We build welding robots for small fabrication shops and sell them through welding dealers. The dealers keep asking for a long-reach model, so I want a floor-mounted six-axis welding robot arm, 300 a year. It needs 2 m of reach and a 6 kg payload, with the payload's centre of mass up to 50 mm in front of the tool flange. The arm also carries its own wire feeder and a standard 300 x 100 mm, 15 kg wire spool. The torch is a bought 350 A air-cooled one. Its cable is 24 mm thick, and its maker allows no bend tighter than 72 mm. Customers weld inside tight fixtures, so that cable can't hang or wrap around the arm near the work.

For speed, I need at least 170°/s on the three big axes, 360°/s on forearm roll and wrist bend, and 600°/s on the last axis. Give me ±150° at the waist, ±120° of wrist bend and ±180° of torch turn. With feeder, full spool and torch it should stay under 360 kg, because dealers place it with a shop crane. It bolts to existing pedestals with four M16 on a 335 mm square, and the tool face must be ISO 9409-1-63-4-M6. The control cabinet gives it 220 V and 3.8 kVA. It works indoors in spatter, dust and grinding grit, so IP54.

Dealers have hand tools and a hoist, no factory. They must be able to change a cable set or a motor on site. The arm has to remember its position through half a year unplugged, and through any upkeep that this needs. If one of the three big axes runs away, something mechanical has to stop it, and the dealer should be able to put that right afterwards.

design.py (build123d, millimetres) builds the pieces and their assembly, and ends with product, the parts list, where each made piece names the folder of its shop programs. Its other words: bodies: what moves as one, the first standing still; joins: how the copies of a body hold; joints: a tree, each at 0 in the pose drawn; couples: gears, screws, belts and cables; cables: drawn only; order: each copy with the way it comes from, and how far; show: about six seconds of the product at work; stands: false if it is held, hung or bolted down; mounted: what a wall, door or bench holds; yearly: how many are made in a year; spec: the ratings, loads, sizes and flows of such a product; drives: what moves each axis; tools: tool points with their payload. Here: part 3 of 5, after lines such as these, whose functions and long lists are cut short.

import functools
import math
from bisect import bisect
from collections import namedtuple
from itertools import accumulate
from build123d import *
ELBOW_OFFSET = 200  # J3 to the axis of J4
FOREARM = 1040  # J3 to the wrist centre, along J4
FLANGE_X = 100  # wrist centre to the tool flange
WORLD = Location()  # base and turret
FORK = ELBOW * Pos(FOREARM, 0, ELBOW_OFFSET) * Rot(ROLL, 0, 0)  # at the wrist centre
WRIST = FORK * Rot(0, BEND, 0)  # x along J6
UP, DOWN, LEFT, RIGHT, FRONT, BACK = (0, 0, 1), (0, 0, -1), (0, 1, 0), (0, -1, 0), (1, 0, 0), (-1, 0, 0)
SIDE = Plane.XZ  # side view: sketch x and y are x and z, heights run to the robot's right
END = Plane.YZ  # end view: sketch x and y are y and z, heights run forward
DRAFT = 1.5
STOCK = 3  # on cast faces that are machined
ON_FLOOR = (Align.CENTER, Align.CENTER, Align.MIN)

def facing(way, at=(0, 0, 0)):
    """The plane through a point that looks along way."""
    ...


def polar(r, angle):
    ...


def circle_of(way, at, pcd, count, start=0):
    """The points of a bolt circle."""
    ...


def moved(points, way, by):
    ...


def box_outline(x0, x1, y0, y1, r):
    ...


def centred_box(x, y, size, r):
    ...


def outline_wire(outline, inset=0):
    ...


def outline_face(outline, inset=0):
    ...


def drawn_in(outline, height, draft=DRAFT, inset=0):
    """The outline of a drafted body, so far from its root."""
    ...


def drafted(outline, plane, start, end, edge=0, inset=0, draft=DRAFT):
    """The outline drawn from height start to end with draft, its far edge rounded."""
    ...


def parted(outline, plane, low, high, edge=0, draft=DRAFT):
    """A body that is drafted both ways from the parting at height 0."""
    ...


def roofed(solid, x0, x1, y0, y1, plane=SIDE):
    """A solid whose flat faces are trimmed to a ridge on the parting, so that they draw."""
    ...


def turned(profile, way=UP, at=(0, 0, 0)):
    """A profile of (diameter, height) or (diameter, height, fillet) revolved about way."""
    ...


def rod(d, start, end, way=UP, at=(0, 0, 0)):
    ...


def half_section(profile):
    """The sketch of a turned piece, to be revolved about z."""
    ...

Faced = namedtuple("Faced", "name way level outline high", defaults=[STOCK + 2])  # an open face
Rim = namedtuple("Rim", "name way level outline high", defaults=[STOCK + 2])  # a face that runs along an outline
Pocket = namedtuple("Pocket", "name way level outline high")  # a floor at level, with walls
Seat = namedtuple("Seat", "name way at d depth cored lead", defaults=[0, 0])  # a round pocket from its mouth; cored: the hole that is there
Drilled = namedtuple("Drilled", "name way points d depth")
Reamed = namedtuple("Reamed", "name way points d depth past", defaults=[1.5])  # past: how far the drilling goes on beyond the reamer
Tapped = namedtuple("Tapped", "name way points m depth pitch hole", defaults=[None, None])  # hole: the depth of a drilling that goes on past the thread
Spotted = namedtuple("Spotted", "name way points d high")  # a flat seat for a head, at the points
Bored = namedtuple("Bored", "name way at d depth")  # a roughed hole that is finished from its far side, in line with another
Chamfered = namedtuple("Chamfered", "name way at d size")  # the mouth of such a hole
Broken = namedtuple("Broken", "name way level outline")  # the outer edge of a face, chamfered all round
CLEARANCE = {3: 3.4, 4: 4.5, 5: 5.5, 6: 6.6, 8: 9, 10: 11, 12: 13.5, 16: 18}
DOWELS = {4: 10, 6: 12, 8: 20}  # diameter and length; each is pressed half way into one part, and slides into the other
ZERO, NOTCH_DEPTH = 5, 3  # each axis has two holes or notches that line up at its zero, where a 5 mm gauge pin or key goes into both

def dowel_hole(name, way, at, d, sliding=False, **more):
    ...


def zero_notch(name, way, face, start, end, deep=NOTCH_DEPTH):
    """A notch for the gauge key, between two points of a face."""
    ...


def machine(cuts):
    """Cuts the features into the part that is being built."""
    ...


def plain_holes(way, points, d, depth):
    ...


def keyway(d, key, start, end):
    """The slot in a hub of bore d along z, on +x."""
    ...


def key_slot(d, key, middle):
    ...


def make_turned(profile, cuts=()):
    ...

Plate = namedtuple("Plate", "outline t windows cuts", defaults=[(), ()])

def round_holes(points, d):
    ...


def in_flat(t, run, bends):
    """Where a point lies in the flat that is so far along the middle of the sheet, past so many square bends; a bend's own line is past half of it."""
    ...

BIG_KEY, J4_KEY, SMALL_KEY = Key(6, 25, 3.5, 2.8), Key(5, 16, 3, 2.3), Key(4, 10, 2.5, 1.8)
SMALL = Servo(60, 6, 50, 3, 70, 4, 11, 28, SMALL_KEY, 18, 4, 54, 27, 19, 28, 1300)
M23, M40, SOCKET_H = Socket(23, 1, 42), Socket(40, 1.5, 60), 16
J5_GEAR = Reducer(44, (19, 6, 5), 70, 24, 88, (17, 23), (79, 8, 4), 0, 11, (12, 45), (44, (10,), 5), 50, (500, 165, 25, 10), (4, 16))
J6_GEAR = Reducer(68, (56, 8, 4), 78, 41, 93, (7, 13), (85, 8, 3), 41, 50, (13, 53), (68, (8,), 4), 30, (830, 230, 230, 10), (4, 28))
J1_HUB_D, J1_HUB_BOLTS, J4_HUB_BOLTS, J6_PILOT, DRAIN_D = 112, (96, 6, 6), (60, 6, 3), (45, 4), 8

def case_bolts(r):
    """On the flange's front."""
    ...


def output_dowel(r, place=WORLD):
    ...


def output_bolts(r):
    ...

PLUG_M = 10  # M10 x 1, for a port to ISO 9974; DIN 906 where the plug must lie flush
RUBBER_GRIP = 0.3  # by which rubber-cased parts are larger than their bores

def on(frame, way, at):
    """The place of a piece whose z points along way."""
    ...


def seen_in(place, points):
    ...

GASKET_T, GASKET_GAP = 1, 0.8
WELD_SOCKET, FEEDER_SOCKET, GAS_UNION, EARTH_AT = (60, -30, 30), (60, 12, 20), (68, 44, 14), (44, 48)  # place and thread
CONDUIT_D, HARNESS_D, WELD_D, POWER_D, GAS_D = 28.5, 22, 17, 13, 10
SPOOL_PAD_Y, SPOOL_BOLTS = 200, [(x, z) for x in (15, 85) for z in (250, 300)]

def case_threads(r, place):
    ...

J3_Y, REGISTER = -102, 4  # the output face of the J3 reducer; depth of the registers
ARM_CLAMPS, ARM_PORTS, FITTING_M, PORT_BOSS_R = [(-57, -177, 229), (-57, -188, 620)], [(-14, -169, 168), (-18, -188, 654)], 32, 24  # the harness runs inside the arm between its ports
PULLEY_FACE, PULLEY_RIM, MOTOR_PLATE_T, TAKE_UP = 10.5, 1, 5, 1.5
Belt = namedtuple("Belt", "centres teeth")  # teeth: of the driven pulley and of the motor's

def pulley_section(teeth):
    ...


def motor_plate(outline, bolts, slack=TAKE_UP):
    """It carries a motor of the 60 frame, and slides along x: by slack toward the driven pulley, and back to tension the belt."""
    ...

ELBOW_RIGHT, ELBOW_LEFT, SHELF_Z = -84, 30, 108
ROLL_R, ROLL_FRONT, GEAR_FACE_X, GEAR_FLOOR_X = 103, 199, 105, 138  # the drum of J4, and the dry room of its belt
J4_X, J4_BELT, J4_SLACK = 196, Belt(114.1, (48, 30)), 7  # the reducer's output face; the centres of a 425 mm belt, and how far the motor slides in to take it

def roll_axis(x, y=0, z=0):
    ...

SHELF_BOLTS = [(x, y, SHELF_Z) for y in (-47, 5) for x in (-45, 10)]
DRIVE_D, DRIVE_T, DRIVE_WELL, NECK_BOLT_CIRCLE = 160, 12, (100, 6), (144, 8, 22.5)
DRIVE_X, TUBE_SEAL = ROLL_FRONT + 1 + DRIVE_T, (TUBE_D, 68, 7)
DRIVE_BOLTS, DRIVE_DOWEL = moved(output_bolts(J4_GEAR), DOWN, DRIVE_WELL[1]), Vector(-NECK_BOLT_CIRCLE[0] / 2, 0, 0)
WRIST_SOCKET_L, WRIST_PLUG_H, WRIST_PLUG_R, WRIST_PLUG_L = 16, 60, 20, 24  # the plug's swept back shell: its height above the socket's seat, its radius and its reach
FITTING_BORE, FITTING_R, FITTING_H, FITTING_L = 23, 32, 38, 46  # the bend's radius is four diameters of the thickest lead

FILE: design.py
def make_wrist_plug():
    """Its nut is screwed on the socket, and its tail points toward -x."""
    m, mouth, collar = M23.m, WRIST_SOCKET_L, WRIST_PLUG_H - WRIST_PLUG_R
    with BuildPart() as plug:
        revolve(half_section([(m, mouth - 10), (m + 5, mouth - 10, 1), (m + 5, collar, 1), (0, collar), (0, mouth), (m, mouth)]), Axis.Z)
        with BuildSketch(Plane.XY.offset(collar)):
            Circle(9)
        revolve(axis=Axis((-WRIST_PLUG_R, 0, collar), RIGHT), revolution_arc=90)
        add(rod(20, WRIST_PLUG_R, WRIST_PLUG_L, BACK, (0, 0, WRIST_PLUG_H)))
    return plug.part


def make_conduit_fitting():
    """A swept elbow: its thread toward -z, its mouth toward -x."""
    collar, seat = FITTING_H - FITTING_R, FITTING_R + 2
    with BuildPart() as fitting:
        revolve(half_section([(FITTING_BORE + 5, -7, 0.5), (FITTING_M, -7, 0.8), (FITTING_M, 0), (38, 0), (38, collar), (FITTING_BORE, collar)]), Axis.Z)
        with BuildSketch(Plane.XY.offset(collar)):
            Circle(FITTING_BORE / 2 + 3.5)
            Circle(FITTING_BORE / 2, mode=Mode.SUBTRACT)
        revolve(axis=Axis((-FITTING_R, 0, collar), RIGHT), revolution_arc=90)
        add(turned([(FITTING_BORE, FITTING_R), (32, FITTING_R), (36, seat), (36, FITTING_L, 1.5), (CONDUIT_D + 0.4, FITTING_L), (CONDUIT_D + 0.4, seat), (FITTING_BORE, seat)], BACK, (0, 0, FITTING_H)))
    return fitting.part


# ---------------------------------------------------------------- neck of the forearm: z runs forward from its root, y is up
NECK_X, FORK_X = ROLL_FRONT + 2, -570  # the neck's root on the elbow; the fork's root from the wrist centre
NECK_L, NECK_ROOT_D, NECK_D, NECK_BOLT_Z = FOREARM + FORK_X - NECK_X, 168, 108, 26
NECK_FLANGE_T, CABLE_BORE, SPIGOT = 16, 54, (60, 4)
NECK_AT = on(FORK, FRONT, (NECK_X - FOREARM, 0, 0))
NECK_BOLTS, NECK_SEAT_Z = circle_of(UP, (0, 0, NECK_BOLT_Z), *NECK_BOLT_CIRCLE), DRIVE_X - NECK_X
FORK_BOLT_CIRCLE, HARNESS_Z, HARNESS_HOLE, WRIST_HARNESS_D = (78, 8, 22.5), 37, 17, 12  # the hole passes the motors' plugs, one after the other
FORK_BOLTS, FORK_DOWEL = circle_of(UP, (0, 0, NECK_L), *FORK_BOLT_CIRCLE), (FORK_BOLT_CIRCLE[0] / 2, 0, NECK_L)
NECK_STOP = (0, -88, 23)
NECK_ROOT = [(DRIVE_D + 1.6, 0), (DRIVE_D, 0.8), (DRIVE_D, NECK_SEAT_Z), (100, NECK_SEAT_Z)]  # turned: the register on the drive flange
NECK_FRONT = [(SPIGOT[0] - 1.64, NECK_L + SPIGOT[1]), (SPIGOT[0] - 0.04, NECK_L + SPIGOT[1] - 0.8), (SPIGOT[0] - 0.04, NECK_L), (NECK_D + 6, NECK_L)]  # turned: the spigot for the fork
NECK_INNER_D = 92
NECK_CUTS = [
    Spotted("Seats of the J4 screws", UP, NECK_BOLTS, 20, STOCK),
    Drilled("J4 screws", DOWN, moved(NECK_BOLTS, DOWN, NECK_BOLT_Z - NECK_SEAT_Z), CLEARANCE[6], NECK_BOLT_Z - NECK_SEAT_Z + STOCK),
    dowel_hole("Dowel of the drive flange", DOWN, DRIVE_DOWEL + (0, 0, NECK_SEAT_Z), 6, True),
    zero_notch("Zero of J4", DOWN, 0, (DRIVE_D / 2 - 3, 0), (NECK_ROOT_D / 2 + 4, 0)),
    dowel_hole("Dowel of the fork", UP, FORK_DOWEL, 6),
    Drilled("Fork screws", UP, FORK_BOLTS, CLEARANCE[6], NECK_FLANGE_T + 1),
    Drilled("Way of the wrist harness", UP, [(0, HARNESS_Z, NECK_L + SPIGOT[1])], HARNESS_HOLE, NECK_FLANGE_T + SPIGOT[1] + 1),
    Spotted("Seat of the buffer", RIGHT, [NECK_STOP], 44, STOCK + 2),
    Tapped("Buffer", RIGHT, [NECK_STOP], 10, 20),
]


@functools.cache
def neck_skin():
    top = NECK_L + SPIGOT[1] + 2
    with BuildPart() as skin:
        add(turned([(0, -STOCK), (NECK_ROOT_D + 2, -STOCK), (NECK_ROOT_D, 35, 60), (NECK_D + 4, 172, 300), (NECK_D, NECK_L + STOCK), (SPIGOT[0] + 8, NECK_L + STOCK), (SPIGOT[0] + 6, top), (0, top)]))
        add(drafted(box_outline(-16, 16, NECK_STOP[1] - STOCK - 1, -50, 5), Plane.XY, -STOCK, NECK_STOP[2] + 17, 4))
        flute = drafted([(NECK_BOLT_CIRCLE[0] / 2, 0, 15), (110, 0, 16)], Plane.XY, 190, NECK_BOLT_Z + 2)
        add([Rot(0, 0, 22.5 + 45 * k) * flute for k in range(8)], mode=Mode.SUBTRACT)
        fillet(skin.edges(Select.NEW), 3)
    return skin.part


def neck_room():
    under, bore = NECK_L - NECK_FLANGE_T - 2, CABLE_BORE - 2 * STOCK
    return turned([(0, -STOCK), (104, -STOCK), (102, 110, 200), (NECK_INNER_D + 2, 170, 200), (NECK_INNER_D + 2, under), (bore, under), (bore, NECK_L + 10), (0, NECK_L + 10)])


def make_neck():
    under, top = NECK_L - NECK_FLANGE_T, NECK_L + SPIGOT[1]
    with BuildPart() as neck:
        add(neck_skin())
        add(neck_room(), mode=Mode.SUBTRACT)
        revolve(half_section([(100, -5), (200, -5), (200, 0), *NECK_ROOT]), Axis.Z, mode=Mode.SUBTRACT)
        revolve(half_section([(0, under - 4), (NECK_INNER_D, under - 4), (NECK_INNER_D, under), (CABLE_BORE, under), (CABLE_BORE, top), *NECK_FRONT, (NECK_D + 6, top + 5), (0, top + 5)]), Axis.Z, mode=Mode.SUBTRACT)
        machine(NECK_CUTS)
    return neck.part


GROMMET_X = (FORK_X - NECK_FLANGE_T - 2, -518)  # the slit sleeve lines the way through neck and fork, and goes in from the room of the motors


def make_harness_grommet():
    return make_turned([(WRIST_HARNESS_D, GROMMET_X[0], 0.6), (HARNESS_HOLE + RUBBER_GRIP, GROMMET_X[0], 1), (HARNESS_HOLE + RUBBER_GRIP, GROMMET_X[1]), (WRIST_HARNESS_D, GROMMET_X[1], 0.6)])


# ---------------------------------------------------------------- fork of the forearm, with the motors of J5 and J6
TIP_R, SLOT_Y, SLOT_END, WEB_Y, RIM_Y, COVER_Y = 57, 51, -222, 57, 68, 91
RIM_W, COVER_RIM_W, COVER_WALL, COVER_SEAT, SCREW_INSET = 11.5, 14.5, 4, 10, 7
MOTOR_ROOM = [(-245, 33, 12), (-245, 75, 12), (-450, 94.6, 23), (-492, 33, 12)]
CHANNEL_Y, CHANNEL_TOP = 30, 16  # for the torch cable, under the motors
PULLEY_TEETH, PULLEY_Y = 20, 66.5
MOTOR_PLATE_SIZE, MOTOR_PLATE_BOLTS = (118, 72), [(i * 50, j * 22) for i in (1, -1) for j in (1, -1)]
PIVOT_D, PIVOT_SPIGOT, PIVOT_FLANGE, PIVOT_BOLTS, J5_ZERO_R = 50, 70, (88, 6), (79, 6), 50

# A side of the fork: the way it looks, its outline, the belt's centre distance, the height of its motor, and where its cover is screwed
Prong = namedtuple("Prong", "name way outline centres motor_z screws")
COVER_SCREWS = [(47, 22), (22, 48), (-215, 95), (-450, 130), (-450, -30), (-215, -10), (35, -45)]
RIGHT_PRONG = Prong("J6", RIGHT, [(0, 0, TIP_R), (-25, 211, -150), (-495, 102, 30), (-535, 60, 30), (-497, -2, 35), (-330, -298, -300)], 425, 64, [*COVER_SCREWS, (-570, 62)])
LEFT_PRONG = Prong("J5", LEFT, [(0, 0, TIP_R), (-25, 211, -150), (-450, 94.6, 30), (-497, -2, 35), (-330, -298, -300)], 350, 58, [*COVER_SCREWS, (-520, 50)])
PRONGS = (LEFT_PRONG, RIGHT_PRONG)


def belt_angle(p):
    return 180 + p.way[1] * math.degrees(math.asin(p.motor_z / p.centres))


def belt_frame(p, out, along=0):
    """On the line from J5 to that side's motor, so far out from the fork's middle."""
    return on(WORLD, p.way, Vector(p.way) * out) * Rot(0, 0, belt_angle(p)) * Pos(along, 0, 0)


def about_motor(p, outline):
    return [(*tuple(at)[::2], c[2]) for c, at in zip(outline, seen_in(belt_frame(p, 0, p.centres), [c[:2] for c in outline]))][::-p.way[1]]


def cover_bolts(p, out, inset=SCREW_INSET):
    band = outline_wire(p.outline, inset)
    return [(round(at.X, 1), p.way[1] * out, round(at.Y, 1)) for spot in p.screws for at in band.closest_points(Vertex(*spot, 0))[:1]]


J5_Y = WEB_Y - J5_GEAR.flange[0]
J5_AT = on(WORLD, LEFT, (0, J5_Y, 0))  # in the fork
PIVOT_SCREWS = circle_of(RIGHT, (0, -WEB_Y, 0), *PIVOT_BOLTS)
FORK_CUTS = [
    *(cut for p in PRONGS for cut in (
        Rim(f"Rim on the side of {p.name}", p.way, p.way[1] * RIM_Y, p.outline),
        Pocket(f"Seat of the {p.name} motor plate", p.way, p.way[1] * WEB_Y, about_motor(p, centred_box(0, 0, (MOTOR_PLATE_SIZE[0] + 2 * TAKE_UP + 2, MOTOR_PLATE_SIZE[1] + 2), 7)), STOCK + 1),
        Seat(f"Seat at the tip on the side of {p.name}", p.way, Vector(p.way) * RIM_Y, J5_GEAR.flange_d + 1, RIM_Y - WEB_Y),
        Tapped(f"Screws of the {p.name} motor plate", p.way, seen_in(belt_frame(p, WEB_Y, p.centres), MOTOR_PLATE_BOLTS), 5, 10),
        Tapped(f"Cover screws on the side of {p.name}", p.way, cover_bolts(p, RIM_Y), 4, 11))),
    Seat("Bore of the pivot sleeve", RIGHT, (0, -WEB_Y, 0), PIVOT_SPIGOT - 0.4, WEB_Y - SLOT_Y + 1.5),
    Seat("Bore of the J5 reducer", LEFT, (0, WEB_Y, 0), J5_GEAR.body_d, WEB_Y - SLOT_Y + 1.5, 0, 0.5),
    Bored("Bore of the pivot sleeve", LEFT, (0, -SLOT_Y, 0), PIVOT_SPIGOT, WEB_Y - SLOT_Y + 1),
    Chamfered("Mouth of the pivot sleeve's bore", RIGHT, (0, -WEB_Y, 0), PIVOT_SPIGOT, 0.5),
    Tapped("J5 case screws", LEFT, seen_in(J5_AT, case_bolts(J5_GEAR)), 4, 8),
    Tapped("Pivot sleeve screws", RIGHT, PIVOT_SCREWS, 4, 8),
    Reamed("Zero of J5", LEFT, [(J5_ZERO_R, RIM_Y + STOCK, 0)], ZERO, RIM_Y + STOCK - SLOT_Y + 1),  # under the belt cover
    Faced("Root", BACK, FORK_X, centred_box(0, 0, (NECK_D + 6, NECK_D + 6), 2), 2 * STOCK),
    Seat("Register of the neck", BACK, (FORK_X, 0, 0), SPIGOT[0], SPIGOT[1] + 0.5, CABLE_BORE, 0.5),
    Tapped("Neck screws", BACK, circle_of(BACK, (FORK_X, 0, 0), *FORK_BOLT_CIRCLE), 6, 16),
    dowel_hole("Dowel of the neck", BACK, (FORK_X, FORK_DOWEL[0], 0), 6, True),
    Drilled("Way of the wrist harness", BACK, [(FORK_X, 0, HARNESS_Z)], HARNESS_HOLE, 76),
]


def prong_body(p, start, end, edge=0, inset=0, draft=DRAFT):
    return drafted(p.outline, SIDE, -p.way[1] * start, -p.way[1] * end, edge, inset, draft)


def motor_window(p, start, end, draft=0):
    return drafted(about_motor(p, box_outline(-35, 43, -33, 33, 8)), SIDE, -p.way[1] * start, -p.way[1] * end, draft=draft)


@functools.cache
def fork_skin():
    with BuildPart() as skin:
        for p in PRONGS:
            add(prong_body(p, 0, RIM_Y + STOCK))
        add(roofed(rod(NECK_D, FORK_X - 5, -505, FRONT), FORK_X - 5, -400, -100, 100))
        fillet(skin.edges(Select.NEW), 8)
        for p in PRONGS:
            add(prong_body(p, RIM_Y + STOCK, WEB_Y + STOCK, 2, RIM_W, 2), mode=Mode.SUBTRACT)
    return skin.part


@functools.cache
def fork_rooms():
    """The room of the motors with its windows; the way of the torch cable with the slot between the prongs."""
    with BuildPart() as motors:
        add(parted(MOTOR_ROOM, SIDE, 2 - SLOT_Y, SLOT_Y - 2, 4, 0.5))
        add([motor_window(p, 40, WEB_Y + STOCK) for p in PRONGS])
    with BuildPart() as way:
        add(drafted(box_outline(SLOT_END, 200, -SLOT_Y, SLOT_Y, 46), Plane.XY, -80, 120, draft=0))
        add(drafted(box_outline(-CHANNEL_Y, CHANNEL_Y, -80, CHANNEL_TOP, 10), END, -470, -150, draft=0))
        add(turned([(0, FORK_X - 10), (CABLE_BORE, FORK_X - 10), (CABLE_BORE, -545), (2 * CHANNEL_TOP, -505), (2 * CHANNEL_TOP, -460), (0, -460)], FRONT))
        add(rod(40, -550, -460, FRONT, (0, 0, CHANNEL_TOP - 21)))
    return motors.part, way.part


def make_fork():
    with BuildPart() as fork:
        add(fork_skin())
        add(fork_rooms(), mode=Mode.SUBTRACT)
        machine(FORK_CUTS)
    return fork.part


COVER_FACE, COVER_INSET = RIM_Y + GASKET_GAP, 1.7


def cover_cuts(p):
    seats, outside = cover_bolts(p, COVER_FACE + COVER_SEAT), cover_bolts(p, 0, 0)
    return [Rim("Joint face", (0, -p.way[1], 0), p.way[1] * COVER_FACE, p.outline),
            Broken("Edge of the joint face", (0, -p.way[1], 0), p.way[1] * COVER_FACE, drawn_in(p.outline, STOCK, inset=COVER_INSET)),
            *(Pocket(f"Notch for screw {k + 1}", p.way, y, [(x, z, 4.6), (*edge[::2], 4.6)], COVER_Y - abs(y)) for k, ((x, y, z), edge) in enumerate(zip(seats, outside))),
            Drilled("Screws", p.way, seats, CLEARANCE[4], COVER_SEAT + 0.1)]


def cover_skin(p):
    return prong_body(p, COVER_FACE - STOCK, COVER_Y, 12, COVER_INSET)


def cover_room(p):
    return prong_body(p, COVER_FACE - STOCK, COVER_Y - COVER_WALL, 4, COVER_RIM_W, 2)


def make_prong_cover(p):
    with BuildPart() as cover:
        add(cover_skin(p))
        add(cover_room(p), mode=Mode.SUBTRACT)
        machine(cover_cuts(p))
    return cover.part


def prong_gasket(p):
    rim = [[(x, z, r - inset) for x, z, r in p.outline] for inset in (2, RIM_W)]
    return Plate(rim[0], GASKET_T, [rim[1], *round_holes([at[::2] for at in cover_bolts(p, 0)], CLEARANCE[4])])


MOTOR_PLATE = motor_plate(centred_box(0, 0, MOTOR_PLATE_SIZE, 7), MOTOR_PLATE_BOLTS)
PULLEY_FLANGE, PULLEY_HUB, PULLEY_L, PULLEY_SCREW_Z = 36, 23, 18.5, 15.5
BELTS = {"J4": J4_BELT, **{p.name: Belt(p.centres, (PULLEY_TEETH, PULLEY_TEETH)) for p in PRONGS}}


def make_pulley():
    top = PULLEY_RIM + PULLEY_FACE
    with BuildPart() as pulley:
        add(rod(PULLEY_FLANGE, 0, PULLEY_RIM))
        extrude(Pos(0, 0, PULLEY_RIM) * pulley_section(PULLEY_TEETH), PULLEY_FACE)
        revolve(half_section([(0, top), (PULLEY_FLANGE, top), (PULLEY_FLANGE, top + PULLEY_RIM), (PULLEY_HUB, top + PULLEY_RIM), (PULLEY_HUB, PULLEY_L, 0.5), (0, PULLEY_L)]), Axis.Z)
        add([rod(SMALL.shaft, 0, PULLEY_L), keyway(SMALL.shaft, SMALL_KEY, 0, PULLEY_L), rod(4, 0, PULLEY_HUB, LEFT, (0, 0, PULLEY_SCREW_Z))], mode=Mode.SUBTRACT)
    return pulley.part


def make_set_screw(m, length):
    with BuildPart() as screw:
        revolve(half_section([(0, -length), (m, -length, 0.12 * m), (m, 0), (0, 0)]), Axis.Z)
        with BuildSketch():
            RegularPolygon(m / 4, 6, major_radius=False)
        extrude(amount=-m / 2, mode=Mode.SUBTRACT)
    return screw.part


# The right side of J5 and the drive of J6: heights are measured from the wrist centre
# Sleeve, bearings, seal and pinion are one cartridge, which slides in through the fork's bore; a shim of 0.3 to 0.7 under its flange sets the backlash, and two screws jack it out
# The sleeve's nose is dished round the pinion, so that the pivot bearing lies inside the wrist's lip seal, which runs on the sleeve's spigot
PIVOT_BEARING, SHAFT_BEARING, SHAFT_SEAL, PIVOT_SEAL, PIVOT_Z, PIVOT_BEARING_Z, SHIM_T = (PIVOT_D, 65, 7), (12, 24, 6), (12, 22, 7), (PIVOT_SPIGOT, 78, 4), 42, 38, 0.5
PIVOT_TOP, PIVOT_SHOULDER, PIVOT_NOSE, PRESS = WEB_Y + PIVOT_FLANGE[1], PIVOT_BEARING_Z + PIVOT_BEARING[2], PIVOT_BEARING_Z + 0.8, 0.01
SHAFT_SEAT = SHAFT_BEARING[1] - PRESS
PIVOT_SLEEVE = [(SHAFT_SEAT, PIVOT_Z, 0.5), (30, PIVOT_Z), (PIVOT_D - 3, PIVOT_NOSE), (PIVOT_D + PRESS, PIVOT_NOSE, 0.5), (PIVOT_D + PRESS, PIVOT_SHOULDER), (PIVOT_D + 4, PIVOT_SHOULDER), (PIVOT_D + 4, PIVOT_SHOULDER + 0.4),
                (PIVOT_SPIGOT - 0.03, PIVOT_SHOULDER + 0.4, 0.6),
                (PIVOT_SPIGOT - 0.03, WEB_Y + SHIM_T), (PIVOT_FLANGE[0], WEB_Y + SHIM_T, 0.4), (PIVOT_FLANGE[0], PIVOT_TOP, 0.4), (SHAFT_SEAT, PIVOT_TOP, 0.5), (SHAFT_SEAT, PIVOT_TOP - SHAFT_BEARING[2]),
                (SHAFT_SEAL[1], PIVOT_TOP - SHAFT_BEARING[2], 0.3), (SHAFT_SEAL[1], PIVOT_Z + SHAFT_BEARING[2]), (SHAFT_SEAT, PIVOT_Z + SHAFT_BEARING[2])]
PIVOT_CUTS = [Drilled("Screws", UP, circle_of(UP, (0, 0, PIVOT_TOP), *PIVOT_BOLTS), CLEARANCE[4], PIVOT_FLANGE[1] + 1),
              Tapped("Jacking threads", UP, circle_of(UP, (0, 0, PIVOT_TOP), PIVOT_BOLTS[0], 2, 90), 4, PIVOT_FLANGE[1] + 1)]
PIVOT_SHIM = Plate([(0, 0, PIVOT_FLANGE[0] / 2)], SHIM_T, [[(0, 0, PIVOT_SPIGOT / 2 + 0.25)], *round_holes(PIVOT_CUTS[0].points, CLEARANCE[4])])
PINION_Z, CIRCLIP = 30, (11.5, 1.1)  # groove of DIN 471 12 x 1
BEVEL_SHAFT = [(0, PINION_Z - 2), (16, PINION_Z - 2, 0.4), (16, PINION_Z), (12, PINION_Z), (12, PIVOT_TOP), (CIRCLIP[0], PIVOT_TOP), (CIRCLIP[0], PIVOT_TOP + CIRCLIP[1]), (12, PIVOT_TOP + CIRCLIP[1]), (12, PULLEY_Y, 0.3),
               (SMALL.shaft - 0.02, PULLEY_Y), (SMALL.shaft - 0.02, PULLEY_Y + PULLEY_L, 0.5), (0, PULLEY_Y + PULLEY_L)]
SHAFT_KEYS = [(12, (PINION_Z + PIVOT_Z) / 2), (SMALL.shaft, WEB_Y + SMALL.key_z)]
BEVEL_MODULE, BEVEL_TEETH, BEVEL_FACE, BEVEL_BACKLASH = 2, (26, 36), 6, 0.06
RING_SEAT_Z, RING_HUB, RING_SCREW_Z = 37, (64, 47), 42


def make_bevel_shaft():
    with BuildPart() as shaft:
        revolve(half_section(BEVEL_SHAFT), Axis.Z)
        add([key_slot(d, SMALL_KEY, z) for d, z in SHAFT_KEYS], mode=Mode.SUBTRACT)
    return shaft.part


def make_circlip():
    with BuildPart() as clip:
        with BuildSketch():
            with Locations((0.3, 0)):
                Circle(7.5)
            with Locations((-7, 2.2), (-7, -2.2)):
                Circle(1.7)
                Circle(0.8, mode=Mode.SUBTRACT)
            Circle(CIRCLIP[0] / 2, mode=Mode.SUBTRACT)
            with Locations((-7, 0)):
                Rectangle(5, 1.2, mode=Mode.SUBTRACT)
        extrude(amount=1)
    return clip.part


def make_bevel_gear(teeth):
    """A bevel gear with its apex at the origin and a gap on +x; its spiral teeth are drawn straight"""
    m, cone, pressure = BEVEL_MODULE, math.atan2(teeth, sum(BEVEL_TEETH) - teeth), math.radians(20)
    distance = m * math.hypot(*BEVEL_TEETH) / 2
    back_r, inner = distance * math.tan(cone), 1 - BEVEL_FACE / distance

    def at(rise, side=0, size=1):
        """A point of the back cone: so far above the pitch circle and to the side, shrunk toward the apex."""
        return Vector(distance * math.sin(cone) + rise * math.cos(cone), side, distance * math.cos(cone) - rise * math.sin(cone)) * size

    def flank(rise, side, size):
        roll = math.acos(min(back_r * math.cos(pressure) / (back_r + rise), 1))
        half = (math.pi * m + 2 * BEVEL_BACKLASH) / (4 * back_r) - math.tan(pressure) + pressure + math.tan(roll) - roll
        return at((back_r + rise) * math.cos(half) - back_r, side * (back_r + rise) * math.sin(half), size)

    rim = [(2 * p.X, p.Z) for p in (at(-1.6 * m, 0, inner), at(m, 0, inner), at(m), at(-1.6 * m))]
    hub = ([(30, rim[-1][1] + 2), (15, PIVOT_Z - 1), (15, PIVOT_Z), (12, PIVOT_Z), (12, PINION_Z), (20, PINION_Z), (22, rim[0][1])] if teeth == BEVEL_TEETH[0] else
           [(RING_HUB[0], rim[-1][1] + 2), RING_HUB, (J6_GEAR.input_d, RING_HUB[1]), (J6_GEAR.input_d, RING_SEAT_Z), (J6_GEAR.bore + 1, RING_SEAT_Z), (J6_GEAR.bore + 1, rim[0][1])])
    gap = Solid.make_loft([Wire.make_polygon([flank(k * m, side, size) for side in (1, -1) for k in (-1.25, -0.6, -0.2, 0.2, 0.6, 1.2)[::side]]) for size in (inner - 0.04, 1.04)], ruled=True)
    with BuildPart() as gear:
        revolve(half_section(rim + hub), Axis.Z)
        with PolarLocations(0, teeth):
            add(gap, mode=Mode.SUBTRACT)
        add(keyway(12, SMALL_KEY, PINION_Z, PIVOT_Z) if teeth == BEVEL_TEETH[0] else rod(4, -RING_HUB[0], RING_HUB[0], FRONT, (0, 0, RING_SCREW_Z)), mode=Mode.SUBTRACT)
    return gear.part


# ---------------------------------------------------------------- wrist and tool flange
CHEEK_R, CHEEK_Y, NOSE_D, NOSE_X, BODY_D = 43, 49.5, 112, (60, 98), 96
THROAT_Y, THROAT_X, BEVEL_ROOM, CAP_D, CAP_Y, J5_BOLT_Y = 21, 14.5, (76, 20), 28, 26, 28
FLANGE_T, FLANGE_D, FLANGE_BORE, FLANGE_PCD = 10, 80, 40, 63  # ISO 9409-1-63-4-M6
FLANGE_TUBE, J6_SEAL, CAP_H = (40, 37), (40, 47, 4), 4  # the tube that takes the torch cable through J6, and the lip seal that runs on it
NOSE_LUG, NOSE_LUG_Y, WRIST_PORT_X = box_outline(80, NOSE_X[1] + 4, -65, -42, 4), 26, 40
J6_X = FLANGE_X - FLANGE_T
J6_AT = on(WORLD, BACK, (J6_X, 0, 0))  # in the wrist
J6_SEAT_X = J6_X - J6_GEAR.flange[1]
WRIST_CUTS = [
    Faced("Nose", FRONT, NOSE_X[1], centred_box(0, -5, (NOSE_D + 4, NOSE_D + 14), 2), 2 * STOCK),
    Seat("Seat of the J6 reducer", FRONT, (NOSE_X[1], 0, 0), J6_GEAR.flange_d + 1, NOSE_X[1] - J6_SEAT_X, BEVEL_ROOM[0] - 2 * STOCK),
    Seat("Pilot of the J6 reducer", FRONT, (J6_SEAT_X, 0, 0), J6_GEAR.body_d, J6_GEAR.length - J6_GEAR.flange[1] + 1, BEVEL_ROOM[0] - 2 * STOCK, 0.8),
    Seat("Room of the ring gear", FRONT, (J6_X - J6_GEAR.length - 1, 0, 0), BEVEL_ROOM[0], J6_X - J6_GEAR.length - 1 - BEVEL_ROOM[1]),
    Tapped("J6 case screws", FRONT, case_threads(J6_GEAR, J6_AT), 3, 8),
    zero_notch("Zero of J6", FRONT, NOSE_X[1], (0, 3 - J6_GEAR.flange_d / 2), (0, -68)),
    Seat("Seat of the lip seal", FRONT, (BEVEL_ROOM[1], 0, 0), *J6_SEAL[1:], 0, 0.4),
    Pocket("Throat for the torch cable", BACK, THROAT_X, box_outline(-THROAT_Y, THROAT_Y, -62, 62, 11), THROAT_X + CHEEK_R + 1),
    Seat("Bore for the flange's tube", FRONT, (BEVEL_ROOM[1] - J6_SEAL[2], 0, 0), FLANGE_TUBE[0] + 1, BEVEL_ROOM[1] - J6_SEAL[2] - THROAT_X + 0.3),
    *(Faced(f"Cheek on the side of {p.name}", p.way, p.way[1] * CHEEK_Y, box_outline(-CHEEK_R - 2, NOSE_X[1] + 6, -CHEEK_R - 2, CHEEK_R + 2, 2), 12) for p in PRONGS),
    Seat("Room of the J5 reducer", LEFT, (0, CHEEK_Y, 0), J5_GEAR.body_d + 2, CHEEK_Y - J5_Y - REGISTER),
    Seat("Register of the J5 output", LEFT, (0, J5_Y + REGISTER, 0), J5_GEAR.out_d, REGISTER, 0, 0.5),
    Drilled("J5 output screws", LEFT, seen_in(J5_AT, output_bolts(J5_GEAR)), CLEARANCE[5], J5_Y - J5_BOLT_Y + 1),
    dowel_hole("Dowel of the J5 output", LEFT, output_dowel(J5_GEAR, J5_AT), J5_GEAR.dowel[0]),
    Reamed("Zero of J5", LEFT, [(J5_ZERO_R, CHEEK_Y, 0)], ZERO, 6),
    Seat("Seat of the pivot seal", RIGHT, (0, -CHEEK_Y, 0), *PIVOT_SEAL[1:], 0, 0.4),
    Seat("Relief behind the pivot seal", RIGHT, (0, PIVOT_SEAL[2] - CHEEK_Y, 0), PIVOT_SPIGOT + 3, CHEEK_Y - PIVOT_SEAL[2] - PIVOT_SHOULDER + SHIM_T),
    Seat("Seat of the pivot bearing", RIGHT, (0, SHIM_T - PIVOT_SHOULDER, 0), PIVOT_BEARING[1] + 0.02, PIVOT_BEARING[2], 0, 0.4),  # the outer ring floats: the J5 reducer holds the wrist along its axis
    Seat("Room of the bevel pinion", RIGHT, (0, SHIM_T - PIVOT_BEARING_Z, 0), 58, PIVOT_BEARING_Z - SHIM_T - CAP_Y),
    Seat("Seat of the sealing cap", RIGHT, (0, -CAP_Y, 0), CAP_D, CAP_Y - THROAT_Y + 1, 0, 0.4),
    Spotted("Seat of the J5 output screws", RIGHT, [(0, J5_BOLT_Y, 0)], CAP_D - 0.2, J5_BOLT_Y - THROAT_Y + 1),
]
WRIST_PORTS = [Tapped("Grease plug", way, [(WRIST_PORT_X, 0, way[2] * BODY_D / 2)], PLUG_M, (BODY_D - BEVEL_ROOM[0]) / 2 + 2, 1) for way in (UP, DOWN)]


def wrist_skin():
    with BuildPart() as skin:
        add(parted([(0, 0, CHEEK_R + 1)], SIDE, -CHEEK_Y - STOCK, CHEEK_Y + STOCK, draft=1.2))
        add(turned([(0, 4), (2 * CHEEK_R - 6, 4), (BODY_D, 30, 20), (BODY_D, NOSE_X[0] - 2, 3), (NOSE_D, NOSE_X[0] + 1, 3), (NOSE_D, 110), (0, 110)], FRONT))
        fillet(skin.edges(Select.NEW), 3)
        add(parted(NOSE_LUG, SIDE, -NOSE_LUG_Y, NOSE_LUG_Y, 2))
        add(parted(box_outline(-100, NOSE_X[1] + 4.5, -100, 100, 6), SIDE, -CHEEK_Y - STOCK, CHEEK_Y + STOCK, draft=1.2), mode=Mode.INTERSECT)
    return skin.part


def wrist_room():
    bore = BEVEL_ROOM[0] - 2 * STOCK
    return turned([(0, BEVEL_ROOM[1] + STOCK), (bore, BEVEL_ROOM[1] + STOCK), (bore, J6_SEAT_X + STOCK), (J6_GEAR.flange_d - 6, J6_SEAT_X + STOCK), (J6_GEAR.flange_d - 6, 110), (0, 110)], FRONT)


def make_wrist():
    with BuildPart() as wrist:
        add(wrist_skin())
        add(wrist_room(), mode=Mode.SUBTRACT)
        machine(WRIST_CUTS + WRIST_PORTS)
    return wrist.part


def make_sealing_cap():
    """A steel cup and its rubber coat, which the bore squeezes, drawn as one"""
    return make_turned([(0, 0), (CAP_D + RUBBER_GRIP, 0, 0.6), (CAP_D + RUBBER_GRIP, CAP_H), (CAP_D - 4, CAP_H), (CAP_D - 4, 1.2), (0, 1.2)])


TUBE_END = THROAT_X - 0.5 - J6_X
TOOL_BOLTS, TOOL_PIN, FLANGE_BOLT_Z = circle_of(UP, (0, 0, 0), FLANGE_PCD, 4, 45), (0, FLANGE_PCD / 2, 0), 5
TOOL_FLANGE = [(FLANGE_BORE, FLANGE_T, 0.6), (FLANGE_D, FLANGE_T, 0.6), (FLANGE_D, 0, 0.4), (J6_PILOT[0] - 0.03, 0), (J6_PILOT[0] - 0.03, 0.5 - J6_PILOT[1], 0.5), (FLANGE_TUBE[0], 0.5 - J6_PILOT[1]),
               (FLANGE_TUBE[0], TUBE_END, 0.6), (FLANGE_TUBE[1], TUBE_END, 0.3), (FLANGE_TUBE[1], FLANGE_T - 6, 0.5), (FLANGE_BORE, FLANGE_T - 6)]
FLANGE_CUTS = [
    Spotted("Seats of the J6 output screws", UP, moved(output_bolts(J6_GEAR), UP, FLANGE_BOLT_Z), 8, FLANGE_T - FLANGE_BOLT_Z),
    Drilled("J6 output screws", UP, moved(output_bolts(J6_GEAR), UP, FLANGE_BOLT_Z), CLEARANCE[4], FLANGE_BOLT_Z + 0.5),
    Tapped("Tool screws", UP, moved(TOOL_BOLTS, UP, FLANGE_T), 6, FLANGE_T + 2),
    Reamed("Tool pin", UP, moved([TOOL_PIN], UP, FLANGE_T), 6, 6),
    zero_notch("Zero of J6", UP, FLANGE_T, (0, 3 - FLANGE_D / 2), (0, -3 - FLANGE_D / 2), FLANGE_X - NOSE_X[1] + NOTCH_DEPTH),
    dowel_hole("Dowel of the J6 output", DOWN, output_dowel(J6_GEAR), J6_GEAR.dowel[0], past=0),
]


# ---------------------------------------------------------------- torch: z runs along J6, y is up
INSULATOR_L, INSULATOR_BOLT_Z, SENSOR_D, SENSOR_L, SENSOR_FLANGE = 50, 16, 66, 82, 8
TORCH_CABLE_D, TORCH_BORE, SENSOR_PILOT, SENSOR_DOWEL_ANGLE, INSERT = 24, 32, (40, 3), 20, (5, 10)  # brass inserts M5 x 10
SENSOR_DOWEL = (*polar(28, SENSOR_DOWEL_ANGLE), 0)
SHANK_D, SHANK_L, SHANK_KEY, COLLAR, COLLAR_SCREW = 36, 12, (4, 2), Rot(0, 0, 135), (25, 9, SENSOR_L - 5.5)  # the torch's keyed shank, which the sensor's slit collar clamps
HOLDER_D, HOLDER_L, NUT_D, NUT_L = 56, 80, 28, 23
SWAN_D, SWAN_STRAIGHT, SWAN_R, SWAN_ANGLE, SWAN_END, NOZZLE_D, NOZZLE_L = 19, 20, 70, 45, 34, 22, 74
SENSOR_BOLTS = circle_of(UP, (0, 0, 0), 56, 4)
LIMITER_D, LIMITER_FLANGE = 8, (12, 1.5)  # steel sleeves that keep the screws' load off the plastic
INSULATOR = [(TORCH_BORE, -4, 0.6), (FLANGE_BORE - 0.06, -4, 0.6), (FLANGE_BORE - 0.06, 0), (BODY_D, 0, 1), (BODY_D, 22), (SENSOR_D + 12, INSULATOR_L),
             (SENSOR_PILOT[0] - 0.06, INSULATOR_L), (SENSOR_PILOT[0] - 0.06, INSULATOR_L + SENSOR_PILOT[1], 0.6), (TORCH_BORE, INSULATOR_L + SENSOR_PILOT[1], 0.6)]
LIMITER = [(CLEARANCE[6], 0), (LIMITER_D, 0, 0.3), (LIMITER_D, INSULATOR_BOLT_Z - LIMITER_FLANGE[1]), (LIMITER_FLANGE[0], INSULATOR_BOLT_Z - LIMITER_FLANGE[1]), (LIMITER_FLANGE[0], INSULATOR_BOLT_Z), (CLEARANCE[6], INSULATOR_BOLT_Z)]
LIMITER_SEATS = moved(TOOL_BOLTS, UP, INSULATOR_BOLT_Z - LIMITER_FLANGE[1])
INSULATOR_CUTS = [
    Reamed("Tool pin", DOWN, [TOOL_PIN], 6, 7),
    Spotted("Seats of the tool screws", UP, LIMITER_SEATS, LIMITER_FLANGE[0] + 0.5, INSULATOR_L - INSULATOR_BOLT_Z + LIMITER_FLANGE[1]),
    Drilled("Tool screws", UP, LIMITER_SEATS, LIMITER_D + 0.2, INSULATOR_BOLT_Z - 1),
    Drilled("Inserts of the sensor screws", UP, moved(SENSOR_BOLTS, UP, INSULATOR_L), INSERT[0] + 1, INSERT[1] + 1),
    dowel_hole("Dowel of the sensor", UP, Vector(SENSOR_DOWEL) + (0, 0, INSULATOR_L), 4),
]
TOOL_AT = on(WRIST, FRONT, (FLANGE_X, 0, 0))
SENSOR_AT = TOOL_AT * Pos(0, 0, INSULATOR_L)
HOLDER_AT = SENSOR_AT * Pos(0, 0, SENSOR_L)
SWAN_AT = HOLDER_AT * Pos(0, 0, HOLDER_L)
NOZZLE_AT = SWAN_AT * Pos(0, SWAN_R, NUT_L + SWAN_STRAIGHT) * Rot(-SWAN_ANGLE, 0, 0) * Pos(0, -SWAN_R, SWAN_END)


def make_insert():
    return make_turned([(INSERT[0], 0), (INSERT[0] + 1, 0), (INSERT[0] + 1, -INSERT[1]), (INSERT[0], -INSERT[1])])


def shank_key(top, play=0):
    wide, high = SHANK_KEY
    return COLLAR * Solid.make_box(high + 2 + 5 * play, wide + play, SHANK_L, Plane((-SHANK_D / 2 - high - 5 * play, -(wide + play) / 2, top - SHANK_L)))


def make_collision_sensor():
    root, (x, y, z) = SENSOR_L - SHANK_L, COLLAR_SCREW
    with BuildPart() as sensor:
        revolve(half_section([(0, 0), (SENSOR_D, 0, 0.5), (SENSOR_D, SENSOR_FLANGE, 0.5), (44, SENSOR_FLANGE), (44, SENSOR_L - 18), (HOLDER_D + 2, SENSOR_L - 18, 1), (HOLDER_D + 2, root, 1), (48, root), (48, SENSOR_L), (0, SENSOR_L)]), Axis.Z)
        with BuildSketch(Plane.XY.offset(SENSOR_FLANGE)):
            RectangleRounded(46, 46, 6)
        extrude(amount=16)
        with PolarLocations(26, 4, 45):  # spring posts
            add(rod(8, SENSOR_FLANGE, SENSOR_L - 18))
        Hole(TORCH_BORE / 2)
        add(COLLAR * drafted(box_outline(SHANK_D / 2, x + 6, -y, y, 1.5), Plane.XY, root + 1, SENSOR_L, draft=0))  # ears of the collar
        add([COLLAR * cut for cut in (Solid.make_box(40, 1.5, SHANK_L, Plane((0, -0.75, root))), Solid.make_box(40, 80, 1, Plane((0, -40, root))), rod(4, -y, 0, LEFT, (x, 0, z)), rod(CLEARANCE[4], 0, y, LEFT, (x, 0, z)), rod(8, y, 3 * y, LEFT, (x, 0, z)))], mode=Mode.SUBTRACT)
        add([rod(SHANK_D, root - 0.5, SENSOR_L), shank_key(SENSOR_L, 0.02), rod(SENSOR_PILOT[0], 0, SENSOR_PILOT[1] + 0.5)], mode=Mode.SUBTRACT)
        plain_holes(DOWN, [SENSOR_DOWEL], 4, DOWELS[4] / 2 + 1)
        plain_holes(DOWN, SENSOR_BOLTS, CLEARANCE[5], SENSOR_FLANGE)
        plain_holes(UP, moved(SENSOR_BOLTS, UP, SENSOR_L), 9.5, 18)
    return sensor.part


def make_torch_holder():
    with BuildPart() as holder:
        revolve(half_section([(TORCH_CABLE_D + 1, -SHANK_L), (SHANK_D, -SHANK_L, 1), (SHANK_D, 0), (HOLDER_D - 8, 0, 1), (HOLDER_D - 8, 22), (HOLDER_D, 26), (HOLDER_D, HOLDER_L - 14), (HOLDER_D - 16, HOLDER_L), (4, HOLDER_L), (4, 30), (TORCH_CABLE_D + 1, 30)]), Axis.Z)
        add(shank_key(0))
        with PolarLocations(HOLDER_D / 2 + 2, 6):  # grip
            add(rod(9, 32, HOLDER_L), mode=Mode.SUBTRACT)
    return holder.part


def make_neck_nut():
    with BuildPart() as nut:
        with BuildSketch():
            RegularPolygon(NUT_D / 2, 6, major_radius=False)
        extrude(amount=10)
        revolve(half_section([(0, 0), (NUT_D - 2, 0), (NUT_D - 2, NUT_L, 2), (0, NUT_L)]), Axis.Z)
        Hole(SWAN_D / 2)
    return nut.part


def make_swan_neck():
    with BuildPart() as swan:
        with BuildLine(END):
            straight = Line((0, 0), (0, NUT_L + SWAN_STRAIGHT))
            bend = JernArc(straight @ 1, (0, 1), SWAN_R, -SWAN_ANGLE)
            PolarLine(bend @ 1, SWAN_END, 90 - SWAN_ANGLE)
        with BuildSketch():
            Circle(SWAN_D / 2)
            Circle(2, mode=Mode.SUBTRACT)
        sweep()
    return swan.part


def make_nozzle():
    return make_turned([(12, 0), (NOZZLE_D, 0, 1), (NOZZLE_D, NOZZLE_L - 22), (17, NOZZLE_L), (14, NOZZLE_L), (18, NOZZLE_L - 22), (18, 14), (12, 14)])


def make_contact_tip():
    return make_turned([(1.2, 0), (12, 0), (12, 40), (8, 44), (8, NOZZLE_L - 6), (5, NOZZLE_L), (1.2, NOZZLE_L)])


# ---------------------------------------------------------------- wire feeder, behind the elbow
BRACKET_T, BRACKET_Y, BRACKET_X, BRACKET_HALF, BRACKET_TONGUE, BRACKET_SKIRT = 6, -12, (-325, -95, 30), 61, 46, 42  # it has a skirt on the left only: its right edge passes the upper arm when the forearm is raised
FEEDER_X, FEEDER_SIZE, FEEDER_PLATE_Y, FEEDER_COVER_Y = -225, (150, 148), (8, 26), -50
FEEDER_FOOT_Z = SHELF_Z + BRACKET_T - ELBOW_OFFSET
FEEDER_AT, BRACKET_AT = Pos(roll_axis(FEEDER_X)), Pos(0, BRACKET_Y, SHELF_Z) * Rot(0, 0, 90)
FEEDER_BOLTS = [(x, y, FEEDER_FOOT_Z) for x in (-55, 55) for y in (-40, 12)]
FOOT_INSERT = (9, 9)  # diameter and length of the brass inserts M6 that lie blind in the feeder's insulating foot
FEEDER_INLET, FEEDER_OUTLET, WIRE_CONDUIT_D = -108, 118, 12
FEEDER_ROLLS = [(x, 0, z) for x in (-28, 28) for z in (-18, 18)]
FEEDER_MOTOR, FEEDER_SEAM = Pos(55, 48, 65) * Rot(0, 68, 0), 126  # the seam of the motor's end cap
VALVE_AT, VALVE_BOLTS = Pos(-94, -42, SHELF_Z + BRACKET_T) * Rot(0, 0, 90), [(0, 10, 0), (0, -10, 0)]
SHELF_HOLES, FEEDER_HOLES, VALVE_HOLES = (seen_in(BRACKET_AT.inverse() * place, points) for place, points in ((WORLD, SHELF_BOLTS), (FEEDER_AT, FEEDER_BOLTS), (VALVE_AT, VALVE_BOLTS)))
BRACKET_EDGE = in_flat(BRACKET_T, BRACKET_HALF + BRACKET_SKIRT, 1)
BRACKET_BENDS = [(in_flat(BRACKET_T, BRACKET_HALF, 0.5), -90)]
BRACKET_SIDE = [(BRACKET_TONGUE - 8, 8 - BRACKET_X[2], 8), (BRACKET_TONGUE + 2, -BRACKET_X[1] - 2, -2), (BRACKET_EDGE - 14, 14 - BRACKET_X[1], 14), (BRACKET_EDGE - 14, -BRACKET_X[0] - 14, 14)]
FEEDER_BRACKET = Plate(BRACKET_SIDE + [(14 - BRACKET_TONGUE, -BRACKET_X[0] - 14, 14), (8 - BRACKET_TONGUE, 8 - BRACKET_X[2], 8)], BRACKET_T, [*round_holes(SHELF_HOLES, CLEARANCE[8]), *round_holes(FEEDER_HOLES, CLEARANCE[6]), *round_holes(VALVE_HOLES, CLEARANCE[5])])

POST_T, POST_Y, POST_CLIP, POST_UNION = 5, -80, (24, 244), (-24, 200)  # the upright that carries the clip of the welding cable, and the gas union
POST_AT = Pos(0, SHELF_BOLTS[0][1], SHELF_Z + BRACKET_T) * Rot(0, 0, -90)
POST_FOOT = SHELF_BOLTS[0][1] - POST_Y
POST_BENDS = [(in_flat(POST_T, POST_FOOT, 0.5), 90)]
POST_HOLE, UNION_HOLE = ((in_flat(POST_T, POST_FOOT + z - SHELF_Z - BRACKET_T - POST_T / 2, 1), x) for x, z in (POST_CLIP, POST_UNION))
TERMINAL_POST = Plate([(-6, -52, 6), (POST_FOOT + 16, -52, 6), (*UNION_HOLE, 24), (*POST_HOLE, 12), (-6, POST_CLIP[0] + 6, 6)], POST_T,
                      [*round_holes([(0, p[0]) for p in SHELF_BOLTS[:2]], CLEARANCE[8]), [(*POST_HOLE, CLEARANCE[5] / 2)], [(*UNION_HOLE, GAS_UNION[2] / 2 + 0.2)]])
P_CLIP_D, P_CLIP_BAND, P_CLIP_LINER, P_CLIP_HOLE_X, P_CLIP_END = 16, (12, 0.8), 1.5, 14.5, 20.5  # a rubber-lined P-clip, which squeezes the welding cable
P_CLIP_Z, P_CLIP_LEGS = P_CLIP_D / 2 + P_CLIP_LINER + P_CLIP_BAND[1], 2 * P_CLIP_BAND[1] + 0.2
P_CLIP_SCREW_AT, UNION_AT = (on(WORLD, RIGHT, (x, POST_Y - POST_T / 2, z)) * Rot(0, 0, turn) for (x, z), turn in ((POST_CLIP, -58), (POST_UNION, 32)))
P_CLIP_AT = P_CLIP_SCREW_AT * Pos(-P_CLIP_HOLE_X, 0, 0)


def make_clip_band():
    """The cable runs along y, above x = 0."""
    wide, t = P_CLIP_BAND
    loop, bend, leg = P_CLIP_Z - t / 2, P_CLIP_LINER + t / 2, P_CLIP_LEGS - t / 2
    fall = math.degrees(math.asin((P_CLIP_Z - leg - bend) / (loop + bend)))
    knee = polar(loop + bend, fall)[0]
    with BuildPart() as band:
        with BuildLine(SIDE) as path:
            Line((P_CLIP_END, t / 2), (0, t / 2))
            CenterArc((0, P_CLIP_Z), loop, -90, -270 - fall)
            CenterArc((knee, leg + bend), bend, 180 - fall, 90 + fall)
            Line((knee, leg), (P_CLIP_END, leg))
        with BuildSketch(facing(BACK, (P_CLIP_END, 0, t / 2))):
            Rectangle(wide, t)
        sweep(path=path.line)
        plain_holes(DOWN, [(P_CLIP_HOLE_X, 0, 0)], 5.3, P_CLIP_LEGS)
        fillet(band.edges().filter_by(Axis.Z).group_by(Axis.X)[-1], 0.4 * wide)
    return band.part


def make_clip_liner():
    wide, t = P_CLIP_BAND
    with BuildPart() as liner:
        with BuildSketch(END) as channel:
            with Locations((0, (t + P_CLIP_LINER - 0.8) / 2)):
                Rectangle(wide + 2.4, t + P_CLIP_LINER + 0.8)
            with Locations((0, t / 2)):
                Rectangle(wide + 0.1, t + 0.1, mode=Mode.SUBTRACT)
            with Locations((0, -0.5)):
                Rectangle(wide - 4, 1.2, mode=Mode.SUBTRACT)
        extrude(amount=7)
        revolve(channel.sketch, axis=Axis((0, 0, P_CLIP_Z), LEFT), revolution_arc=294)
        split(bisect_by=Plane.XY)
    return liner.part


def make_lock_nut():
    """ISO 7040 M5"""
    with BuildPart() as nut:
        with BuildSketch():
            RegularPolygon(4, 6, major_radius=False)
        extrude(amount=4.7)
        revolve(half_section([(0, 4.7), (7.5, 4.7), (6.4, 6.2), (0, 6.2)]), Axis.Z)
        Hole(2.5)
    return nut.part

def make_feeder_body():
    wide, (near, far) = FEEDER_SIZE[0], FEEDER_PLATE_Y
    with BuildPart() as body:
        add(drafted(centred_box(0, 0, FEEDER_SIZE, 12), SIDE, -near, -far, draft=0))
        add(drafted([(10, 8, 44), (48, 58, 26)], SIDE, -far, -72, 6))  # worm gear
        add([drafted(box_outline(x0, x1, -18, 18, 4), SIDE, -near, 18, draft=0) for x0, x1 in ((-wide / 2, -52), (52, wide / 2))])  # wire guides
        add(drafted([(-46, 46, 8), (46, 46, 8)], SIDE, -near, 14, draft=0))  # pressure arm
        add(turned([(0, wide / 2), (46, wide / 2), (46, wide / 2 + 22, 2), (40, wide / 2 + 22), (40, FEEDER_OUTLET, 2), (0, FEEDER_OUTLET)], FRONT))  # central connector
        add(turned([(0, wide / 2), (26, wide / 2), (26, wide / 2 + 12), (20, wide / 2 + 14), (20, -FEEDER_INLET, 2), (0, -FEEDER_INLET)], BACK))
        add([rod(10, -12, near, LEFT, p) for p in FEEDER_ROLLS])
        add([rod(2, FEEDER_INLET, FEEDER_OUTLET, FRONT), FEEDER_MOTOR * rod(60, 0, 60)], mode=Mode.SUBTRACT)
    return body.part


def make_feeder_foot():
    """It parts the feeder, which is at the welding voltage, from the earthed bracket and its screws."""
    wide, high = FEEDER_SIZE
    with BuildPart() as foot:
        with BuildSketch(Plane.XY.offset(FEEDER_FOOT_Z)):
            add(outline_face(box_outline(8 - wide / 2, wide / 2 - 8, FEEDER_COVER_Y, FEEDER_PLATE_Y[1], 6)))
        extrude(amount=-high / 2 - FEEDER_FOOT_Z)
        plain_holes(DOWN, FEEDER_BOLTS, *FOOT_INSERT)
    return foot.part


def make_foot_insert():
    d, long = FOOT_INSERT
    return make_turned([(6, 0), (d, 0), (d, long), (6, long)])


def make_feed_rolls():
    with BuildPart() as rolls:
        add([turned([(10, -6), (35.6, -6), (35.6, -0.7), (34.8, 0), (35.6, 0.7), (35.6, 6), (10, 6)], LEFT, p) for p in FEEDER_ROLLS])
    return rolls.part


def make_feeder_cover():
    with BuildPart() as cover:
        add(drafted(centred_box(0, 0, FEEDER_SIZE, 12), SIDE, -FEEDER_PLATE_Y[0], -FEEDER_COVER_Y, 8, draft=0))
        add(drafted(centred_box(0, 0, FEEDER_SIZE, 12), SIDE, -FEEDER_PLATE_Y[0], -FEEDER_COVER_Y - 2.5, 6, 2.5, 0), mode=Mode.SUBTRACT)
        add(drafted(centred_box(0, 0, (FEEDER_SIZE[0] + 10, 37), 2), SIDE, -FEEDER_PLATE_Y[0], 18.5, draft=0), mode=Mode.SUBTRACT)
        plain_holes(UP, [FEEDER_KNOB, COVER_KNOB], 9, 4)
        add([turned([(0, 0), (10, 0), (10, 2, 1.5), (0, 2)], RIGHT, (x, FEEDER_COVER_Y, z)) for x, z in COVER_STUDS])
    return cover.part


FEEDER_KNOB, COVER_KNOB, COVER_STUDS = (-46, -6, FEEDER_SIZE[1] / 2), (58, -6, FEEDER_SIZE[1] / 2), [(25, 43), (25, 0)]


def make_pressure_knob():
    return make_turned([(0, -20), (8, -20), (8, 2), (14, 2), (14, 14), (22, 16), (22, 36, 2), (0, 36)])


def make_cover_knob():
    return make_turned([(0, -8), (8.9, -8), (8.9, 0), (16, 0), (16, 6), (26, 8), (26, 22, 2), (0, 22)])


def make_feeder_motor():
    with BuildPart() as motor:
        add(turned([(0, 0), (60, 0), (60, 26), (76, 30, 2), (76, 162, 16), (0, 162)]))
        add(turned([(73, FEEDER_SEAM), (78, FEEDER_SEAM), (78, FEEDER_SEAM + 1.5), (73, FEEDER_SEAM + 1.5)]), mode=Mode.SUBTRACT)
    return motor.part


def make_gas_valve():
    with BuildPart() as valve:
        Box(24, 32, 24, align=ON_FLOOR)
        add(turned([(0, 24), (30, 24), (30, 56, 2), (10, 56), (10, 62), (0, 62)]))
        add(rod(12, -28, 28, LEFT, (0, 0, 16)))
        add(rod(5, -28, 28, LEFT, (0, 0, 16)), mode=Mode.SUBTRACT)
        plain_holes(DOWN, VALVE_BOLTS, 5, 9)
    return valve.part


# ---------------------------------------------------------------- wire spool, beside the shoulder
SPOOL_X, SPOOL_Z, SPOOL_Y, SPOOL_D, SPOOL_W, SPOOL_BORE, SPOOL_CORE, WIRE_D = 35, 602, 250, 300, 100, 52, 196, 284  # ISO 544 S 300
STAND_T, STAND_TAB_X, STAND_TAB_Z, STAND_TAB = 8, -153, 785, 46
HOOD_R, HOOD_T, HOOD_ARC, HOOD_WINDOW = 182, 2.5, (27, 150), 118  # the wire leaves through the window, from a full spool and from an empty one
HOOD_RIBS, HOOD_RIB_D = (28, 50, 72, 94), 5  # angles; the first stiffens the front edge
STAND_AT = on(WORLD, LEFT, (SPOOL_X, SPOOL_PAD_Y, SPOOL_Z))  # its y points down
SPINDLE_AT, SPOOL_AT = STAND_AT * Pos(0, 0, STAND_T), STAND_AT * Pos(0, 0, SPOOL_Y - SPOOL_PAD_Y)
SPINDLE_L, SPINDLE_BOLTS, DRIVE_PIN = SPOOL_Y - SPOOL_PAD_Y - STAND_T, circle_of(UP, (0, 0, 0), 50, 3, 90), (44.5, 0, 0)
STAND_HOLES = [(x - SPOOL_X, SPOOL_Z - z) for x, z in SPOOL_BOLTS]
STAND_BENDS = [(-in_flat(STAND_T, SPOOL_X - STAND_TAB_X, 0.5), 90)]
STAND_HOLE = (-in_flat(STAND_T, SPOOL_X - STAND_TAB_X + STAND_TAB, 1), SPOOL_Z - STAND_TAB_Z)
SPOOL_STAND = Plate([(0, 0, 60), (*STAND_HOLES[2], 16), (*STAND_HOLES[0], 16), (-110, 20, -60), (STAND_BENDS[0][0] + 14, STAND_HOLE[1] + 38, -14), (STAND_HOLE[0] - 10, STAND_HOLE[1] + 12, 12), (STAND_HOLE[0] - 10, STAND_HOLE[1] - 12, 12),
                     (STAND_BENDS[0][0] + 24, STAND_HOLE[1] - 4, 20)], STAND_T, [*round_holes(STAND_HOLES, CLEARANCE[10]), *round_holes(SPINDLE_BOLTS, CLEARANCE[8]), [(*STAND_HOLE, 10.2)]])
COUPLING_AT = on(WORLD, BACK, (STAND_TAB_X - STAND_T / 2, SPOOL_PAD_Y + STAND_T / 2 + STAND_TAB, STAND_TAB_Z))
COUPLING_M = 20
GUARD_AT = Pos(-1274, 20, 1200) * Rot(20, 16, 0)
GUARD = Plate([(0, 0, 75)], 5, [[(0, 0, WIRE_CONDUIT_D / 2 - 0.3)]])  # a rubber disc that grips the wire conduit


def make_spindle():
    with BuildPart() as spindle:
        revolve(half_section([(0, 0), (70, 0, 1), (70, 16, 1), (44, 18), (44, SPINDLE_L - 5), (30, SPINDLE_L - 5), (30, SPINDLE_L + SPOOL_W + 4), (38, SPINDLE_L + SPOOL_W + 4), (38, SPINDLE_L + SPOOL_W + 14, 2), (0, SPINDLE_L + SPOOL_W + 14)]), Axis.Z)
        plain_holes(DOWN, SPINDLE_BOLTS, 8, 14)
    return spindle.part


def make_spool_hub():
    with BuildPart() as hub:
        revolve(half_section([(30.2, -5), (110, -5), (110, 0), (SPOOL_BORE - 0.4, 0), (SPOOL_BORE - 0.4, SPOOL_W), (48, SPOOL_W), (48, SPOOL_W + 16, 1), (40, SPOOL_W + 16), (40, SPOOL_W + 4), (30.2, SPOOL_W + 4)]), Axis.Z)
        add(rod(9.6, 0, 16, UP, DRIVE_PIN))
    return hub.part


def make_hub_nut():
    with BuildPart() as nut:
        with BuildSketch():
            Circle(38)
            with PolarLocations(42, 8):
                Circle(8, mode=Mode.SUBTRACT)
            Circle(24, mode=Mode.SUBTRACT)
        extrude(amount=14)
    return nut.part


def make_spool_hood():
    start, end = HOOD_ARC
    with BuildPart() as hood:
        with BuildSketch(SIDE):
            with Locations((HOOD_R, -12)):
                Rectangle(HOOD_T, SPOOL_W + 22, align=(Align.MIN, Align.MIN))
        revolve(axis=Axis.Z, revolution_arc=end - start)
        add([rod(HOOD_RIB_D, -12, SPOOL_W + 10, UP, (*polar(HOOD_R + HOOD_T + 0.5, end - angle), 0)) for angle in HOOD_RIBS])
        with BuildSketch(Plane.XY.offset(-12)):
            add(Rot(0, 0, (end - start) / 2) * outline_face([(0, 0, 34), (HOOD_R - 18, 0, 19.5)]))
            Circle(22, mode=Mode.SUBTRACT)
        extrude(amount=HOOD_T)
        add(Rot(0, 0, end - HOOD_WINDOW) * drafted(box_outline(-27, 27, -4, 52, 6), END, HOOD_R - 10, HOOD_R + 10, draft=0), mode=Mode.SUBTRACT)
    return hood.part


def make_spool():
    with BuildPart() as spool:
        revolve(half_section([(SPOOL_BORE, 0), (SPOOL_D, 0, 1), (SPOOL_D, 5), (SPOOL_CORE, 5), (SPOOL_CORE, SPOOL_W - 5), (SPOOL_D, SPOOL_W - 5), (SPOOL_D, SPOOL_W, 1), (SPOOL_BORE, SPOOL_W)]), Axis.Z)
        with BuildSketch(Plane.XY.offset(SPOOL_W)):
            Circle(SPOOL_CORE / 2 - 4)
            Circle(SPOOL_BORE / 2 + 4, mode=Mode.SUBTRACT)
            with PolarLocations(0, 4, 22.5):
                Rectangle(SPOOL_CORE, 4, mode=Mode.SUBTRACT)
            with PolarLocations(0, 2, 22.5 + 45):
                Rectangle(SPOOL_CORE, 4, mode=Mode.SUBTRACT)
        extrude(amount=5 - SPOOL_W, mode=Mode.SUBTRACT)
        plain_holes(DOWN, [DRIVE_PIN], 10, 6)
    return spool.part


def make_welding_wire():
    """The wire as it is wound."""
    return make_turned([(SPOOL_CORE, 5), (WIRE_D, 5), (WIRE_D, SPOOL_W - 5), (SPOOL_CORE, SPOOL_W - 5)])


# ---------------------------------------------------------------- places
def turned_over(place):
    return place * Rot(180, 0, 0)
